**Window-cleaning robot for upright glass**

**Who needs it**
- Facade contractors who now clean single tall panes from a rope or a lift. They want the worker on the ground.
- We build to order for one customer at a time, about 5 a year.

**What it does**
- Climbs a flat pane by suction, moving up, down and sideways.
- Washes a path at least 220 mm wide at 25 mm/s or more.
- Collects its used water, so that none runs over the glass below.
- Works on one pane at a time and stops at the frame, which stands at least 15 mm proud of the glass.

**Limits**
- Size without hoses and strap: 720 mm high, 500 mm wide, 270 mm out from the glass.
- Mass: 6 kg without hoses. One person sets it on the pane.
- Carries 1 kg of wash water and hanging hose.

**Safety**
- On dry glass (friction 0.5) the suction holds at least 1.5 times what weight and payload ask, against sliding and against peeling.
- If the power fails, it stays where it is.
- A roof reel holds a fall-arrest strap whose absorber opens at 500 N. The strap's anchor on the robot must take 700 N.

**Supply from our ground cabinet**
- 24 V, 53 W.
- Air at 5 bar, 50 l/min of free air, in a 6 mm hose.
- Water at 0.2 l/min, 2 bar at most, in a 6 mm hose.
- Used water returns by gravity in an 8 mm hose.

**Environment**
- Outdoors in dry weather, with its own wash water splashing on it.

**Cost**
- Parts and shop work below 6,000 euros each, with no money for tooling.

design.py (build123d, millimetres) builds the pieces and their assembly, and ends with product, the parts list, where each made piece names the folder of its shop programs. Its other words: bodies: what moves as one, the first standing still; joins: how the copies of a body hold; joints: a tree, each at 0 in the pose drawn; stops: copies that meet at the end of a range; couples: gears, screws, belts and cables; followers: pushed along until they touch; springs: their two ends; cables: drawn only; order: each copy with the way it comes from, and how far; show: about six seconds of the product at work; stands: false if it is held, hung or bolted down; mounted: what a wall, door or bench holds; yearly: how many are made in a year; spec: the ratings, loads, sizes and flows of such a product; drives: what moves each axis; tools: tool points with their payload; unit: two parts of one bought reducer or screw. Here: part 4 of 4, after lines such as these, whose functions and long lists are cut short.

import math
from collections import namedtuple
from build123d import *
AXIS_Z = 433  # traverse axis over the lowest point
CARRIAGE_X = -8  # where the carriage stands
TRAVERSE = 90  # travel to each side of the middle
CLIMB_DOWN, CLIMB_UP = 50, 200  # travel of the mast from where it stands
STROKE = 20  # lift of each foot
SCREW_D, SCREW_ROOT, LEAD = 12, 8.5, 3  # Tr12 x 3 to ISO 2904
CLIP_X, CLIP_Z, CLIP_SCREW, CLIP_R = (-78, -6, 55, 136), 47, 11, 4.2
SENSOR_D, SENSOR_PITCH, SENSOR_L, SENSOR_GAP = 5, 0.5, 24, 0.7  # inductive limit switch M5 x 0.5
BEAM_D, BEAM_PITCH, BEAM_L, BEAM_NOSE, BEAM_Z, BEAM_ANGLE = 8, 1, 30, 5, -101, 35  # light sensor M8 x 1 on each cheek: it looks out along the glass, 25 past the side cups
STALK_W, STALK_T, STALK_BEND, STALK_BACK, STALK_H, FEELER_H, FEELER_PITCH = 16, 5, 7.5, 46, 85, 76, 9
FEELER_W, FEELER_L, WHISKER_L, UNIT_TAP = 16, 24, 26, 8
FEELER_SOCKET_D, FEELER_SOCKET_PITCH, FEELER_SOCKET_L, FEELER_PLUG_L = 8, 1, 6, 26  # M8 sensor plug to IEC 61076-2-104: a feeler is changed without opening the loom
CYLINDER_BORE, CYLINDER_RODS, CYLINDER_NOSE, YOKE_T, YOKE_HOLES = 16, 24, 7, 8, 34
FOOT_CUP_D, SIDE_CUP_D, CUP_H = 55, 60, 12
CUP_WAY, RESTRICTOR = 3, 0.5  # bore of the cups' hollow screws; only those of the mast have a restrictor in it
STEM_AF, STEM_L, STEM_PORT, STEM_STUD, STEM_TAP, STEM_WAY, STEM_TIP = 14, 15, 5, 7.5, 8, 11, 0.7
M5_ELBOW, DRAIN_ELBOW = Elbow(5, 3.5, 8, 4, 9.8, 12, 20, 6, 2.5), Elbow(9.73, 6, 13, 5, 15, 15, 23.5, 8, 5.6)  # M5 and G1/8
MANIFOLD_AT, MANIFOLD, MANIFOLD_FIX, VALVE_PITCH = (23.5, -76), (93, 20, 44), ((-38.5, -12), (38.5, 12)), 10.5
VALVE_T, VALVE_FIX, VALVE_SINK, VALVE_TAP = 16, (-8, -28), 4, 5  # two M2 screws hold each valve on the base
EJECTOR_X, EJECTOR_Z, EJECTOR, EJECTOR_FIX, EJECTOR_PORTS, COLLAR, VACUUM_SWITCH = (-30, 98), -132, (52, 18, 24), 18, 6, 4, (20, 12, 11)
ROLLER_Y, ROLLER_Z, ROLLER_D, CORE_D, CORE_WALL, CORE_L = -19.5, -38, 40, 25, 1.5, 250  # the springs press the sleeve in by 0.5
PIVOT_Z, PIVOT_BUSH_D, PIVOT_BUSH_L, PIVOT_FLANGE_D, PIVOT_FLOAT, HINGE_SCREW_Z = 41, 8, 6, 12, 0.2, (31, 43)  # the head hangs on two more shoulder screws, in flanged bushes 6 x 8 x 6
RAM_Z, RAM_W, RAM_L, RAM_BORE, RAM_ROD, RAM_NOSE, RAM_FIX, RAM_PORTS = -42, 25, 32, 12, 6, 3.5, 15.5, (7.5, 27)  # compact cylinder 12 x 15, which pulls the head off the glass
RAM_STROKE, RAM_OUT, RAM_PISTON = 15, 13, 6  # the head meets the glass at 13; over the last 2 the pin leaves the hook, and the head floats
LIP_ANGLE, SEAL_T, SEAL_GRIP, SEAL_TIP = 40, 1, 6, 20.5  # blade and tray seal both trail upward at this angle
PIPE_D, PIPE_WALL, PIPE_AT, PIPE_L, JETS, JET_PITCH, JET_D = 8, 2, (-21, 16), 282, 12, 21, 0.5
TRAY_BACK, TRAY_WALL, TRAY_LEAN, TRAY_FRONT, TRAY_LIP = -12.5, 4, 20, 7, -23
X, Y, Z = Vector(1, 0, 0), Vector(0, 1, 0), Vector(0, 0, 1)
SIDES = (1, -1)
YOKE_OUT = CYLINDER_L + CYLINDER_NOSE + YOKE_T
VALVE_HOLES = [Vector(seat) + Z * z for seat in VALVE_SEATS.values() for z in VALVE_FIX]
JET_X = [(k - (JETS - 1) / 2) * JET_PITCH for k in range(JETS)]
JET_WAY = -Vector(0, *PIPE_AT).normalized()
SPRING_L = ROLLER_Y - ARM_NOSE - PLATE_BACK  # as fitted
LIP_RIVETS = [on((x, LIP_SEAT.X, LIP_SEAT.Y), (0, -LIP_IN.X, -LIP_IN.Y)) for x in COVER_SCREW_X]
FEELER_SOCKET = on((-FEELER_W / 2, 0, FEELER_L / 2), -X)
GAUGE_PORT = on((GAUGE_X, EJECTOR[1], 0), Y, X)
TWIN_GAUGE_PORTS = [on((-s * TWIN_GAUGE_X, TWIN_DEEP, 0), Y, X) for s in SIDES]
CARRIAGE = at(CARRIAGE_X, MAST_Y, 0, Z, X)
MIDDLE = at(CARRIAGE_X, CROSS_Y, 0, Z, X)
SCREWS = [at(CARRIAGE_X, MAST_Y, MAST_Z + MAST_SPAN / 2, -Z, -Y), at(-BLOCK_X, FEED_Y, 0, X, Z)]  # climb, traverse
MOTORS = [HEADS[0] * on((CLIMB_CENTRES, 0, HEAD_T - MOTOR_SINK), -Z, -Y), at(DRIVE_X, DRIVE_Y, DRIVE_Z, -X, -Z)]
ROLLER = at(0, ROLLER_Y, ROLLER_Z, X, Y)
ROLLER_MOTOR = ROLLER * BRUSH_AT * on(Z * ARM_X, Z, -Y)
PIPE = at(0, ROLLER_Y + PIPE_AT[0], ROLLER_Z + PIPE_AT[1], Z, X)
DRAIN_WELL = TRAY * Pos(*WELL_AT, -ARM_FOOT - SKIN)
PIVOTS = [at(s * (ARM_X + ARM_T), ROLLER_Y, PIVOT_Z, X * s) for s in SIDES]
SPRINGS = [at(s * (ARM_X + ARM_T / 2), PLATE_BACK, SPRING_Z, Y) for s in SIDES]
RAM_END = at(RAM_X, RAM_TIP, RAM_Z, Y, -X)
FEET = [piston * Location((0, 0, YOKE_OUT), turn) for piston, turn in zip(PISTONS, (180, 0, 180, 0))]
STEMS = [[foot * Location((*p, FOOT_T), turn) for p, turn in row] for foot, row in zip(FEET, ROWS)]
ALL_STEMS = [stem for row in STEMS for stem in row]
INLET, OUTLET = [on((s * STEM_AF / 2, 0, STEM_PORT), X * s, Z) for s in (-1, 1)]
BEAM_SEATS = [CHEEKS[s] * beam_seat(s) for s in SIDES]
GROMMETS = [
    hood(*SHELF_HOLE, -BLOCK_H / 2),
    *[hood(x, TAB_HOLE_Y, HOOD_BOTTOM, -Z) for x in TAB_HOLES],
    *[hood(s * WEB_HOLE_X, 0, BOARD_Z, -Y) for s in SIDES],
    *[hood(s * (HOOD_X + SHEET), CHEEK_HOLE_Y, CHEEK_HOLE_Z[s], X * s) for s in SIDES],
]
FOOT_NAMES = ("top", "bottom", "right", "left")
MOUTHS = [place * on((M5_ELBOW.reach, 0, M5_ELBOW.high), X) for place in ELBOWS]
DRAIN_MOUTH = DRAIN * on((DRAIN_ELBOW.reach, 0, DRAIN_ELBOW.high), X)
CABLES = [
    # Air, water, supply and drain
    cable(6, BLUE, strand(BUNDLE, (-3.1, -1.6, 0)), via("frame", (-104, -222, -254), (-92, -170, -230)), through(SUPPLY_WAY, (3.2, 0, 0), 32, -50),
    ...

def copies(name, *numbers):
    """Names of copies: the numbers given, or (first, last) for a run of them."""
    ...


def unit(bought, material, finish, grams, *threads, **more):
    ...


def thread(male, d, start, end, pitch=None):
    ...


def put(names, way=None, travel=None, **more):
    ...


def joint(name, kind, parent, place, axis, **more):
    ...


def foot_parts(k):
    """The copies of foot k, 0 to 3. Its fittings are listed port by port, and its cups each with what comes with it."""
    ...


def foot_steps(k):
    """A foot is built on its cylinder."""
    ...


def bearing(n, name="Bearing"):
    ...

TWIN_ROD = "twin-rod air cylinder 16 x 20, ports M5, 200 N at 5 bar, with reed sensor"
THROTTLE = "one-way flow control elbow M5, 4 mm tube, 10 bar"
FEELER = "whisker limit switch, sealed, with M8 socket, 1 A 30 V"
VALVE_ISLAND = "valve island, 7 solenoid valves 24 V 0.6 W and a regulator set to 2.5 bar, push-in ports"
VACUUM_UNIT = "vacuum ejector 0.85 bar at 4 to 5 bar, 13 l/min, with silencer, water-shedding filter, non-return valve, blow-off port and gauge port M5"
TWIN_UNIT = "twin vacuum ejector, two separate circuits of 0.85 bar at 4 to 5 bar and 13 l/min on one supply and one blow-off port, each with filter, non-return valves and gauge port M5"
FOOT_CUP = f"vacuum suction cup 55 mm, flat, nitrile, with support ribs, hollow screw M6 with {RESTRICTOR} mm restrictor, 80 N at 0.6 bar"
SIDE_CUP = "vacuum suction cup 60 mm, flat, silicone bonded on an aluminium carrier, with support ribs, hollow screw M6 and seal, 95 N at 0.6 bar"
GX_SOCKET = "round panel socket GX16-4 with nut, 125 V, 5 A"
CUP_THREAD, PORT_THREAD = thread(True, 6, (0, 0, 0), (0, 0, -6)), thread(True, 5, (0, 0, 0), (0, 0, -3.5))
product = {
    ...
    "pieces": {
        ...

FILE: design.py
        "Lift cylinder rods": unit(TWIN_ROD, "steel and aluminium", "stainless steel", 85, *[thread(False, 4, (s * YOKE_HOLES / 2, 0, YOKE_OUT), (s * YOKE_HOLES / 2, 0, YOKE_OUT - YOKE_T)) for s in SIDES]),
        "Reed switch": unit(TWIN_ROD, "PBT", "black plastic", 1),  # ordered with the cylinder; it slides in the slot and its own small screw locks it
        "Throttle stud": unit(THROTTLE, "brass", "nickel", 4.5, PORT_THREAD),
        "Throttle body": unit(THROTTLE, "PBT", "black plastic", 2),
        "Hose elbow": unit("miniature push-in elbow M5 for 6 mm hose, vacuum to 10 bar", "brass and PBT", "black plastic", 6, PORT_THREAD),
        "Drain elbow": unit("push-in elbow G1/8 with sealing ring, 8 mm tube, swivelling, 10 bar", "brass and PBT", "black plastic", 14, thread(True, DRAIN_ELBOW.thread, (0, 0, 0), (0, 0, -DRAIN_ELBOW.thread_l))),
        "Hose barb": unit("hose barb M5 for 6 x 4 tube, with seal", "brass", "nickel", 1.7, PORT_THREAD),
        "Port plug": unit("screw plug M5 with seal", "brass", "nickel", 1.6, PORT_THREAD),
        "Foot cup": unit(FOOT_CUP, "rubber NBR", "#3c4244 rubber", 11),
        "Foot cup screw": unit(FOOT_CUP, "brass", "nickel", 4, CUP_THREAD),
        "Side cup": unit(SIDE_CUP, "silicone", "#a3b8ae rubber", 8),
        "Side cup carrier": unit(SIDE_CUP, "aluminium", "#6f8577 paint", 12.5),
        "Side cup O-ring": unit(SIDE_CUP, "rubber NBR", "black rubber", 0.07),
        "Side cup screw": unit(SIDE_CUP, "brass", "nickel", 4, CUP_THREAD),
        "Limit switch": unit("inductive proximity switch M5 x 0.5, all metals, range 2.5 mm, NPN open collector, 24 V, IP67", "stainless steel", "stainless steel", 3, thread(True, 5, (0, 0, 0), (0, 0, SENSOR_L), SENSOR_PITCH)),
        "Light sensor": unit("diffuse photoelectric sensor M8 x 1, range 100 mm, NPN open collector, 24 V, IP67", "stainless steel", "stainless steel", 8, thread(True, BEAM_D, (0, 0, 0), (0, 0, BEAM_L), BEAM_PITCH)),
        "Edge feeler": unit(
            FEELER, "PBT", "#1f6fb5 plastic", 12, *[thread(False, 3, (0, s * FEELER_PITCH / 2, 0), (0, s * FEELER_PITCH / 2, UNIT_TAP)) for s in SIDES],
            thread(True, FEELER_SOCKET_D, FEELER_SOCKET.position, FEELER_SOCKET.position - X * FEELER_SOCKET_L, FEELER_SOCKET_PITCH),
        ),
        "Feeler plug": unit("moulded sensor plug M8, 3 contacts, straight, IP67, 60 V, 3 A", "TPU and brass", "dark grey plastic", 3, thread(False, FEELER_SOCKET_D, (0, 0, 1), (0, 0, FEELER_SOCKET_L), FEELER_SOCKET_PITCH)),
        "Edge feeler whisker": unit(FEELER, "stainless steel", "stainless steel", 2),
        "Pad eye": unit("oblong pad eye 5 mm, two holes 50 apart, stainless A4, 150 kg", "stainless steel 316", "stainless steel", 22),
        "Safety strap": unit("webbing lanyard 20 mm with end loop, polyester, 500 kg, with a tear-open absorber of 500 N at its roof end", "polyester fabric", "#6a3080 fabric", 12, flexible=True),
        "Valve manifold": unit(
            VALVE_ISLAND, "aluminium and PBT", "light grey plastic", 150,
            *[thread(False, 3, (x, 0, z), (x, UNIT_TAP, z)) for x, z in MANIFOLD_FIX], *[thread(False, 2, p, p - Y * VALVE_TAP) for p in VALVE_HOLES],
        ),
        "Solenoid valve": unit(VALVE_ISLAND, "PBT and copper", "dark grey plastic", 18),
        "Double solenoid valve": unit(VALVE_ISLAND, "PBT and copper", "dark grey plastic", 25),
        **{
            name: unit(
                bought, "PBT", "light grey plastic", grams,
                *[thread(False, 3, (s * EJECTOR_FIX, 0, 0), (s * EJECTOR_FIX, UNIT_TAP, 0)) for s in SIDES], *[thread(False, 5, port.position, port.position - Y * 5) for port in gauges],
            )
            for name, bought, grams, gauges in (("Ejector", VACUUM_UNIT, 30, [GAUGE_PORT]), ("Twin ejector", TWIN_UNIT, 50, TWIN_GAUGE_PORTS))
        },
        "Vacuum switch": unit("vacuum switch 0 to -1 bar, adjustable, NPN open collector, 24 V, three-core cable, stud M5", "PBT", "black plastic", 6, PORT_THREAD),
        "Supply socket": unit(GX_SOCKET, "zinc alloy, nickel plated", "nickel", 11.8, thread(True, 16, (0, 0, 0), (0, 0, 11.5), 1)),
        "Supply socket nut": unit(GX_SOCKET, "brass, nickel plated", "nickel", 1.4, thread(False, 16, (0, 0, 0), (0, 0, 2), 1)),
        "Supply plug": unit("round cable plug GX16-4 with cord clamp, 125 V, 5 A", "zinc alloy, nickel plated", "nickel", 23.6, thread(False, 16, (0, 0, 4.5), (0, 0, 11.5), 1)),
    },
    # The horizontal slide is listed as the body that stands still; while the mast's cups hold, it is the one that moves over the glass
    "bodies": {
        "frame": copies("End block", 1, 2),
        "traverse": [
            "Carriage-1", "Middle block-1", "Cross sleeve-1", "Climb nut-1", "Traverse nut-1", *copies("Bush", (1, 10)), *copies("Nut screw", (1, 4)),
            *[c for name in ("Middle block screw", "Cover cap", "Guide sleeve") for c in copies(name, 1, 2)],
        ],
        "climb": [
            "Top block-1", "Bottom block-1", "Switch rail-1", "Slide motor-1", "Climb belt-1", "Pad eye-1", "Safety strap-1", "Loom clip-1", *copies("Upright rod screw", (1, 5)),
            *[c for name in ("Climb motor screw", "Upright rod", "Bearing outer ring", "Switch holder", "Holder screw", "Limit switch", "Limit switch nut", "Feeler stalk", "Edge feeler", "Edge feeler whisker", "Feeler plug", "Lift cylinder", "Reed switch") for c in copies(name, 1, 2)],
            *[c for name in ("Buffer ring", "Feeler screw", "Mast cylinder screw", "Throttle stud", "Throttle body") for c in copies(name, (1, 4))],
        ],
        **{f"{name} foot": [f"Lift cylinder rods-{k + 1}", *[c for names in foot_parts(k).values() for c in names]] for k, name in enumerate(FOOT_NAMES)},
        "climb screw": ["Climb screw-1", "Big pulley-1", "Big pulley screw-1", "Bearing spacer-1", *copies("Bearing inner ring", 1, 2), *copies("Jam nut", 1, 2)],
        "climb motor": ["Slide motor shaft-1", "Small pulley-1", "Small pulley screw-1"],
        "traverse screw": ["Traverse screw-1", "Big pulley-2", "Big pulley screw-2", "Bearing spacer-2", *copies("Bearing inner ring", 3, 4), *copies("Jam nut", 3, 4)],
        "traverse motor": ["Slide motor shaft-2", "Small pulley-2", "Small pulley screw-2"],
        "head": [
            "Blade bar-1", "Blade-1", "Blade clamp-1", "Spray pipe-1", "Drip tray-1", "Tray seal-1", "Drain well-1", "Drain elbow-1", "Hose elbow-1", "Port plug-7",
            "Roller motor-1", "Roller belt-1", "Lift hook-1", *copies("Blade screw", (1, 5)), *copies("Bar screw", (1, 4)), *copies("Tray screw", (1, 4)),
            *[c for name in ("Roller arm", "Roller bearing outer ring", "Roller motor screw", "Pipe screw", "Pivot screw", "Hook screw", "End dam") for c in copies(name, 1, 2)],
        ],
        "head piston": ["Head cylinder rod-1", "Lift pin-1"],
        "roller": ["Roller core-1", "Roller sleeve-1", "Drive stub-1", "Idle stub-1", "Roller pulley-1", "Small pulley screw-4", *copies("Roller hub", 1, 2), *copies("Roller bearing inner ring", 1, 2)],
        "roller motor": ["Roller motor shaft-1", "Roller motor pulley-1", "Small pulley screw-3"],
    },
    # Set screws, shoulder screws, jam nuts, stem nuts and the screws of rods, motors, springs and middle block go in with medium thread locker, which is listed as no join
    "joins": [
        *[[f"Guide sleeve-{n}", "Carriage-1", "glue"] for n in (1, 2)],  # retaining compound
        ["Cross sleeve-1", "Carriage-1", "press"],
        *[[f"Bush-{n + 1}", f"Guide sleeve-{n % 2 + 1}" if n < 4 else "Middle block-1" if n < 8 else "Cross sleeve-1", "press"] for n in range(10)],
        *[[f"Pivot bush-{n}", f"Hinge plate-{n}", "press"] for n in (1, 2)],
        *[[f"Cover cap-{n}", "Middle block-1", "press"] for n in (1, 2)],
        *[[f"Bearing outer ring-{n + 1}", block, "press"] for n, block in enumerate(("Top block-1", "Bottom block-1", "End block-2", "End block-1"))],
        *[[f"Buffer ring-{n + 1}", f"Upright rod-{rod}", "press"] for n, rod in enumerate((1, 2, 2, 1))],  # stretched on by hand
        *[[f"Roller bearing outer ring-{n}", f"Roller arm-{n}", "press"] for n in (1, 2)],
        *[[f"Roller hub-{n}", "Roller core-1", "glue"] for n in (1, 2)],  # epoxy
        *[["Drip tray-1", f"Roller arm-{n}", "glue"] for n in (1, 2)],  # a bead of sealant; the screws carry the tray
        ["Tray seal-1", "Drip tray-1", "glue"],  # bedded in the same sealant
        *[[f"End dam-{n}", other, "glue"] for n in (1, 2) for other in (f"Roller arm-{n}", "Tray seal-1")],  # the same sealant
        *[[f"Side cup-{n}", f"Side cup carrier-{n}", "glue"] for n in range(1, 5)],  # bonded by the cup's maker
        ["Drain well-1", "Drip tray-1", "weld"],  # TIG, all round
        ["Roller sleeve-1", "Roller core-1", "glue"],  # waterproof polyurethane adhesive over its whole bore; a worn sleeve is slit and peeled off
        # Nuts and standoffs are clinched: the sheet flows into a groove under their collars
        *[[c, "Bulkhead-1", "press"] for c in copies("Clinch nut", (1, 8)) + copies("Standoff", (1, 4))],
        *[[c, "Motor bracket-1", "press"] for c in copies("Bracket nut", 1, 2)],
        ["Safety strap-1", "Pad eye-1", "tie"],
    ],
    "joints": [
        joint("traverse", "slide", "frame", MIDDLE, X, range=[-TRAVERSE - CARRIAGE_X, TRAVERSE - CARRIAGE_X]),
        joint("climb", "slide", "traverse", CARRIAGE, Z, range=[-CLIMB_DOWN, CLIMB_UP]),
        *[joint(f"{name} lift", "slide", "climb" if k < 2 else "frame", FEET[k], Y, range=[0, STROKE] if k < 2 else [-STROKE, 0]) for k, name in enumerate(FOOT_NAMES)],
        joint("head lift", "slide", "frame", RAM_END, Y, moves="head piston", range=[-RAM_OUT, RAM_STROKE - RAM_OUT]),
        joint("head", "hinge", "frame", PIVOTS[0], X, range=[round(math.degrees((end - RAM_OUT) / (PIVOT_Z - RAM_Z)), 1) for end in (0, RAM_STROKE)]),
        joint("roller", "hinge", "head", ROLLER, -X),  # it runs one way, down the glass: that throws the water into the tray and tightens both stubs
        joint("climb screw", "hinge", "climb", SCREWS[0], Z),
        joint("climb motor", "hinge", "climb", MOTORS[0], Z),
        joint("traverse screw", "hinge", "frame", SCREWS[1], X),
        joint("traverse motor", "hinge", "frame", MOTORS[1], X),
        joint("roller motor", "hinge", "head", ROLLER_MOTOR, -X),
    ],
    # The limit switches stop each slide just short of its buffers; the pistons of the lifts stop on their cylinders' ends
    "stops": [
        {"joint": "traverse", "at": TRAVERSE - CARRIAGE_X, "between": ["Carriage-1", "Bumper-1"]},
        {"joint": "traverse", "at": -TRAVERSE - CARRIAGE_X, "between": ["Carriage-1", "Bumper-2"]},
        {"joint": "climb", "at": -CLIMB_DOWN, "between": ["Buffer ring-1", "Bush-1"]},
        {"joint": "climb", "at": CLIMB_UP, "between": ["Buffer ring-4", "Bush-3"]},
        *[{"joint": f"{name} lift", "at": end - STROKE * (k > 1), "between": [f"Lift cylinder rods-{k + 1}", f"Lift cylinder-{k + 1}"]} for k, name in enumerate(FOOT_NAMES) for end in (0, STROKE)],
        *[{"joint": "head lift", "at": end - RAM_OUT, "between": ["Head cylinder rod-1", "Head cylinder-1"]} for end in (0, RAM_STROKE)],
    ],
    # The springs swing the head onto the glass with 14 N, about 10 of them on the roller. Lifted, the roller stands 12 off the glass and the blade 5.
    "springs": [{"copy": f"Head spring-{n}", "from": ["frame", list(place.position)], "to": ["head", list(place.position + Y * SPRING_L)]} for n, place in enumerate(SPRINGS, 1)],
    "followers": [{"joint": "head", "between": ["Lift hook-1", "Lift pin-1"], "toward": 1}],
    "couples": [
        {"follows": "climb screw", "drive": "climb", "ratio": 360 / LEAD, "between": ["Climb screw-1", "Climb nut-1"], "unit": True},
        {"follows": "traverse screw", "drive": "traverse", "ratio": -360 / LEAD, "between": ["Traverse screw-1", "Traverse nut-1"], "unit": True},
        {"follows": "climb motor", "drive": "climb screw", "between": ["Small pulley-1", "Big pulley-1"], "belt": "Climb belt-1"},
        {"follows": "traverse motor", "drive": "traverse screw", "between": ["Small pulley-2", "Big pulley-2"], "belt": "Traverse belt-1"},
        {"follows": "roller motor", "drive": "roller", "between": ["Roller motor pulley-1", "Roller pulley-1"], "belt": "Roller belt-1"},
    ],
    # Slides: 0.08 N m x 2 x 0.95 at a self-locking Tr12x3 (36 %) give 115 N, 600 rpm give 30 mm/s. While the mast's cups grip, the drivers allow 0.92 A, which gives 150 N.
    #   On the side cups alone they allow 0.43 A, 55 N, against the 28 N of mast and hoses. The controller stops a slide whose encoder falls behind.
    # Feet: at 2.5 bar they pull 75 N and push 100 N. Head: at 5 bar it pulls 42 N, against 14 N of its springs. The pull is listed for both ways
    # Roller: 0.24 N m x 20 / 16 x 0.95 at 152 rpm; on the glass it needs 0.11 N m at a friction of 0.6, and 0.23 at 1.
    #   Its belt then pulls with 12 to 24 N, with 29 N at the rating and with 58 N at a stall, 11 from the motor's face.
    "drives": [
        {"joint": "climb", "by": ["Slide motor-1", "Slide motor shaft-1"], "rated": 110, "peak": 150, "speed": 30},
        {"joint": "traverse", "by": ["Slide motor-2", "Slide motor shaft-2"], "rated": 110, "peak": 150, "speed": 30},
        *[{"joint": f"{name} lift", "by": [f"Lift cylinder-{k + 1}", f"Lift cylinder rods-{k + 1}"], "rated": 65, "peak": 75, "speed": 40} for k, name in enumerate(FOOT_NAMES)],
        {"joint": "head lift", "by": ["Head cylinder-1", "Head cylinder rod-1"], "rated": 35, "peak": 42, "speed": 40},
        {"joint": "roller", "by": ["Roller motor-1", "Roller motor shaft-1"], "rated": 0.28, "peak": 0.55, "speed": 900},
    ],
    "tools": [{"on": "Blade bar-1", "at": [0, 0, AXIS_Z + ROLLER_Z], "payload_kg": 1}],  # it carries no load but wash water and hanging hoses, put where the roller meets the glass
    "cables": CABLES,
    "order": [
        put(["Carriage-1"]),
        put(["Cross sleeve-1"], X, 70),
        put(["Bush-9"], X, 12),
        put(["Bush-10"], -X, 12),
        put(copies("Guide sleeve", 1, 2), -Z, 50),
        put(copies("Bush", 1, 2), Z, 12),
        put(copies("Bush", 3, 4), -Z, 12),
        {"group": "middle block", "steps": [put(["Middle block-1"]), put(copies("Bush", 5, 6), X, 12), put(copies("Bush", 7, 8), -X, 12)]},
        put(["@middle block"], -Y, 10),
        put(copies("Middle block screw", 1, 2), -Y, 30),
        put(copies("Cover cap", 1, 2), -Y, 5),
        put(["Climb screw-1", "Climb nut-1"], -Z, 125),
        put(copies("Nut screw", 1, 2), -Z, 15),
        put(["Traverse screw-1", "Traverse nut-1"], X, 210),
        put(copies("Nut screw", 3, 4), X, 15),
        *[put([name], way, 25) for n, way in ((1, -Z), (2, X)) for name in (f"Jam nut-{2 * n}", f"Jam nut-{2 * n - 1}", f"Bearing spacer-{n}")],
        put([*copies("Upright rod", 1, 2), "Switch rail-1"], -Z, 200),
        put(copies("Cross rod", (1, 3)), X, 220),
        put(copies("Buffer ring", 1, 2), Z, 25),
        put(copies("Buffer ring", 3, 4), -Z, 25),
        *[
            step
            for n, way in ((1, Z), (2, -Z))
            for step in (put([f"Switch holder-{n}"], way, 35), put([f"Holder screw-{n}"], -X, 10), put([f"Limit switch-{n}"], Y, 25), put([f"Limit switch nut-{n}"], Y, 10))
        ],
        put(["Big pulley-1"], Z, 30),
        put(["Big pulley screw-1"], -Y, 8),
        put(["Big pulley-2"], -X, 30),
        put(["Big pulley screw-2"], Z, 8),
        # The endless belts are dropped over the free ends of screws and rod. Each goes over its motor pulley's flange later, with the motor slid right in
        put(["Climb belt-1"], in_place="wound"),
        put(["Traverse belt-1"], in_place="wound"),
        {"group": "climb motor", "steps": [put(["Slide motor-1", "Slide motor shaft-1"]), put(["Small pulley-1"], -Z, 20), put(["Small pulley screw-1"], -Y, 8)]},
        {"group": "top block", "steps": [put(["Top block-1"]), put(bearing(1), -Z, 10)]},
        put(["@top block"], Z, 15),
        put(copies("Upright rod screw", 1, 2), Z, 25),
        put(["@climb motor"], Z, 35),
        put(copies("Climb motor screw", 1, 2), -Z, 18),
        {"group": "bottom block", "steps": [put(["Bottom block-1"]), put(bearing(2), Z, 10)]},
        put(["@bottom block"], -Z, 15),
        put(copies("Upright rod screw", (3, 5)), -Z, 25),
        *[
            step
            for n, way in ((1, X), (2, -X))
            for step in (
                {"group": f"end block {n}", "steps": [put([f"End block-{n}"]), put(bearing(5 - n), -way, 10), put([f"Bumper-{n}"], -way, 12)]},
                put([f"@end block {n}"], way, 30),
                put(copies("Cross rod screw", 3 * n - 2, 3 * n - 1), way, 30),
            )
        ],
        # Each screw of the third rod is tightened with the carriage run to that end, so that the cross sleeve sets the rod in line
        put(["Cross rod screw-3"], X, 30),
        put(["Cross rod screw-6"], -X, 30),
        {"group": "roller", "steps": [put(["Roller core-1"]), put(["Roller sleeve-1"], X, 260), put(["Roller hub-1"], X, 18), put(["Roller hub-2"], -X, 18)]},
        {"group": "drive stub", "steps": [put(["Drive stub-1"]), put(["Roller pulley-1"], -X, 35), put(["Small pulley screw-4"], Y, 8)]},
        {"group": "roller belt", "steps": [put(["Roller motor pulley-1"]), put(["Roller belt-1"], in_place="wound")]},  # the loose loop is hung between the flanges
        {"group": "tray", "steps": [put(["Drip tray-1"]), put(["Drain well-1"], -Z, 10)]},
        {"group": "right arm", "steps": [put(["Roller arm-1"]), put(bearing(1, "Roller bearing"), -X, 8), put(["Roller motor-1", "Roller motor shaft-1"], -X, 25), put(copies("Roller motor screw", 1, 2), X, 12)]},
        {"group": "left arm", "steps": [put(["Roller arm-2"]), put(bearing(2, "Roller bearing"), X, 8), put(["Lift hook-1"], -X, 8), put(copies("Hook screw", 1, 2), -X, 10)]},
        *[{"group": f"hinge plate {n}", "steps": [put([f"Hinge plate-{n}"]), put([f"Pivot bush-{n}"], way, 8)]} for n, way in ((1, -X), (2, X))],
        {"group": "long plate", "steps": [
            put(["Long plate-1"]),
            *[put([f"@hinge plate {n}"], Y, 10) for n in (1, 2)],
            put(copies("Hinge screw", (1, 4)), -Y, 12),
            put(copies("Spring screw", 1, 2), Y, 8),
            put(copies("Tube clip", (1, len(CLIP_X))), -Y, 10),
            put(copies("Clip screw", (1, len(CLIP_X))), -Y, 8),
            put(copies("Limit switch", 3, 4), -Y, 25),
            put(copies("Limit switch nut", 3, 4), Y, 22),
            put(copies("Head spring", 1, 2), Y, 8),
        ]},
        {"group": "head cylinder", "steps": [
            put(["Head cylinder-1", "Head cylinder rod-1"]),
            *[put(copies("Throttle stud", n) + copies("Throttle body", n), -Z, 8) for n in (9, 10)],
            put(["Cylinder plate-1"], Y, 20),
            put(copies("Cylinder plate screw", 3, 4), Y, 12),
        ]},
        put(["@head cylinder"], Y, 40),
        put(copies("Cylinder plate screw", 1, 2), Y, 12),
        {"group": "cleaning head", "steps": [
            put(["Blade bar-1"]),
            put(["@right arm"], X, 30),
            put(["@left arm"], -X, 30),
            put(copies("Bar screw", 1, 2), X, 15),
            put(copies("Bar screw", 3, 4), -X, 15),
            put(["@tray"], -Z.rotate(Axis.X, TRAY_LEAN), 50),
            put(copies("Tray screw", (1, 4)), -Z, 10),
            put(["Drain elbow-1"], -X, 15),
            put(["Spray pipe-1"], X, 290),
            put(copies("Pipe screw", 1, 2), -Y, 10),
            put(["Port plug-7"], X, 6),
            put(["Hose elbow-1"], -X, 6),
            put(["Blade-1"], -Z, 15),
            put(["Blade clamp-1"], -Z, 10),
            put(copies("Blade screw", (1, 5)), Z, 14),
            put(["@roller"], Y, 40),
            put(["@drive stub"], X, 20),
            put(["Idle stub-1"], -X, 20),
            put(["@roller belt"], X, 25),  # with the motor slid in, the belt passes over the stub's head and onto the roller's pulley
            put(["Small pulley screw-3"], ROLLER_MOTOR.x_axis.direction, 8),
            put(["Tray seal-1"], path=[[0, 0, SEAL_GRIP], [0, 30, 0]]),
            put(copies("End dam", 1, 2), Y, 25),
            put(["@long plate"], -Y, 50),
            put(["Pivot screw-1"], X, 22),
            put(["Pivot screw-2"], -X, 22),
        ]},
        put(["@cleaning head"], Y, 40),
        put(copies("Long plate screw", (1, 4)), Y, 15),
        put(["Lift pin-1"], Y, 20),
        {"group": "traverse drive", "steps": [
            put(["Motor bracket-1"]),
            put(copies("Bracket nut", 1, 2), Y, 5),
            put(["Slide motor-2", "Slide motor shaft-2"], X, 25),
            put(copies("Traverse motor screw", (1, 4)), -X, 10),
            put(["Small pulley-2"], -X, 20),
            put(["Small pulley screw-2"], -Z, 8),
        ]},

        {"group": "bulkhead", "steps": [
            put(["Bulkhead-1"]),
            put(copies("Clinch nut", (1, 4)), Y, 5),
            put(copies("Clinch nut", (5, 8)), -Z, 5),
            put(copies("Standoff", (1, 4)), Y, 10),
            put(["Right cap-1", "Left cap-1"], -Y, 10),
            put(copies("Hood rivet", (1, 4)), -Y, 10),
            *[step for n, name, way in ((1, "Right", X), (2, "Left", -X)) for step in (put([f"{name} cheek-1"], way, 10), put(copies("Hood rivet", 2 * n + 3, 2 * n + 4), way, 10))],
            *[put([f"Grommet-{n + 1}"], place.z_axis.direction, 8) for n, place in enumerate(GROMMETS)],
            put(["Supply socket-1"], -Y, 15),
            put(["Supply socket nut-1"], Y, 12),
            put(["Valve manifold-1", *copies("Solenoid valve", (1, 5)), *copies("Double solenoid valve", 1, 2)], Y, 20),
            put(copies("Solenoid screw", (1, len(VALVE_HOLES))), Y, 20),
            put(["Ejector-1", "Twin ejector-1"], Y, 20),
            put(copies("Vacuum switch", (1, 3)), Y, 8),
            put(copies("Valve screw", (1, 6)), -Y, 8),
            put(["@traverse drive"], Y, 20),
            put(copies("Bracket screw", 1, 2), -Y, 8),
            *[
                step
                for n, way in enumerate((seat.z_axis.direction for seat in BEAM_SEATS), 1)
                for step in (put([f"Light sensor-{n}"], -way, 10), put([f"Light sensor nut-{2 * n}"], -way, 26), put([f"Light sensor nut-{2 * n - 1}"], way, 8))
            ],
            put(["Control board-1"], -Y, 20),
            put(copies("Board screw", (1, 4)), -Y, 8),
            put(["Supply plug-1"], Y, 15),
        ]},
        put(["@bulkhead"], -Y, 70),
        put(copies("Hanger screw", (1, 4)), -Z, 12),
        put(["Hanger screw-5"], X, 12),
        put(["Hanger screw-6"], -X, 12),
        *[{"group": f"{name} foot", "steps": foot_steps(k)} for k, name in enumerate(FOOT_NAMES)],
        put(["@right foot"], X, 50),
        put(copies("Side cylinder screw", 1, 2), X, 35),
        put(["@left foot"], -X, 50),
        put(copies("Side cylinder screw", 3, 4), -X, 35),
        *[
            {"group": f"feeler {n}", "steps": [put([f"Feeler stalk-{n}"]), put([f"Edge feeler-{n}", f"Edge feeler whisker-{n}"], Y, 10), put(copies("Feeler screw", 2 * n - 1, 2 * n), -Y, 10)]}
            for n in (1, 2)
        ],
        put(["@top foot"], Z, 80),
        put(["@feeler 1"], Z, 20),
        put(["Pad eye-1"], Z, 20),
        put(copies("Mast cylinder screw", 1, 2), Z, 45),
        put(["@bottom foot"], -Z, 80),
        put(["@feeler 2"], -Z, 20),
        put(["Loom clip-1"], -Z, 10),
        put(copies("Mast cylinder screw", 3, 4), -Z, 45),
        put(["Feeler plug-1"], -X, 8),
        put(["Feeler plug-2"], X, 8),
        put(["Safety strap-1"], in_place="tied"),
        # Hoses and leads are laid, plugged and bound here, before the cover goes on, and the shelf's grommet is packed with putty that stays soft; they have no steps of their own
        {"group": "cover", "steps": [put(["Hood shell-1"]), put(["Hood apron-1"], Y, 10), put(copies("Lip rivet", (1, 4)), LIP_RIVETS[0].z_axis.direction, 8)]},
        put(["@cover"], -Y, 70),
        put(copies("Apron screw", (1, 4)), -Y, 8),
        put(copies("Shell screw", (1, 4)), Z, 8),
    ],
    # It washes downward, so that the blade follows the roller: the mast reaches down and grips, the side feet let go, and the frame comes down 250.
    "show": [
        {"move": {"climb": -CLIMB_DOWN}, "seconds": 0.4},
        {"move": {"top lift": STROKE, "bottom lift": STROKE}, "seconds": 0.4},
        {"move": {"right lift": -STROKE, "left lift": -STROKE}, "seconds": 0.4},
        {"move": {"climb": CLIMB_UP, "roller": 1440}, "seconds": 1.7},
        {"move": {"head lift": -RAM_OUT}, "seconds": 0.4},
        {"move": {"traverse": -TRAVERSE - CARRIAGE_X}, "seconds": 0.6},
        {"move": {"climb": 0}, "seconds": 0.9},
        {"move": {"right lift": 0, "left lift": 0}, "seconds": 0.4},
        {"move": {"top lift": 0, "bottom lift": 0}, "seconds": 0.4},
        {"move": {"traverse": TRAVERSE - CARRIAGE_X, "head lift": 0}, "seconds": 0.9},
    ],
    "stands": False,
    # At 0.7 bar a side cup pulls 111 N. At a friction of 0.5 the four resist 222 N of sliding, against 45 N of frame and the drives' 55 N together.
    # Their rows hold 22.2 N m against peeling: the weight takes 7.9 of them, and a bundle that snags 3.9 before the climb motor stalls.
    # If one side circuit fails, the other keeps its 0.85 bar: its upper cup pulls 135 N and must take 79, or 104 with the whole payload far out. Cups and side plates each give about 0.2, which is 2 at the lower whisker.
    # The mast's six cups resist 280 N of sliding, against its own 21 N and the drives' 150 N. Their restrictors let them spare a cup.
    # Nothing is bolted down: vacuum holds the two groups of cups in turn; a reel on the roof keeps the strap taut, and it only arrests a fall
    "mounted": [*copies("Side cup", (1, 4)), "Safety strap-1"],
    "spec": {
        "grams": 6000,
        "loads": [{"on": "Pad eye-1", "newtons": 700, "way": [0, 0, 1]}],  # a fall into the strap, whose absorber opens at 500
        "volts": 24,
        "watts": 53,
        "flows": [
            {"of": "water", "bar": 2, "in": list((MOUTHS[0] * Pos(0, 0, -5)).position), "out": list(PIPE.position + X * JET_X[-1] + JET_WAY * (PIPE_D / 2 - 0.5)), "bore": JET_D},
            {"of": "water", "bar": 0, "in": list(DRAIN_WELL.position - Z * 2), "out": list((DRAIN_MOUTH * Pos(0, 0, -5)).position), "bore": DRAIN_ELBOW.way},
            *[
                {"of": "air", "bar": -0.85, "in": list((stem * Pos(0, 0, STEM_L + CUP_H - 5)).position), "out": list((stem * INLET * Pos(0, 0, 2)).position), "bore": way}
                for stems, way in (([row[0] for row in STEMS[:2]], RESTRICTOR), (ALL_STEMS[6:], M5_ELBOW.way))
                for stem in stems
            ],
        ],
    },
}
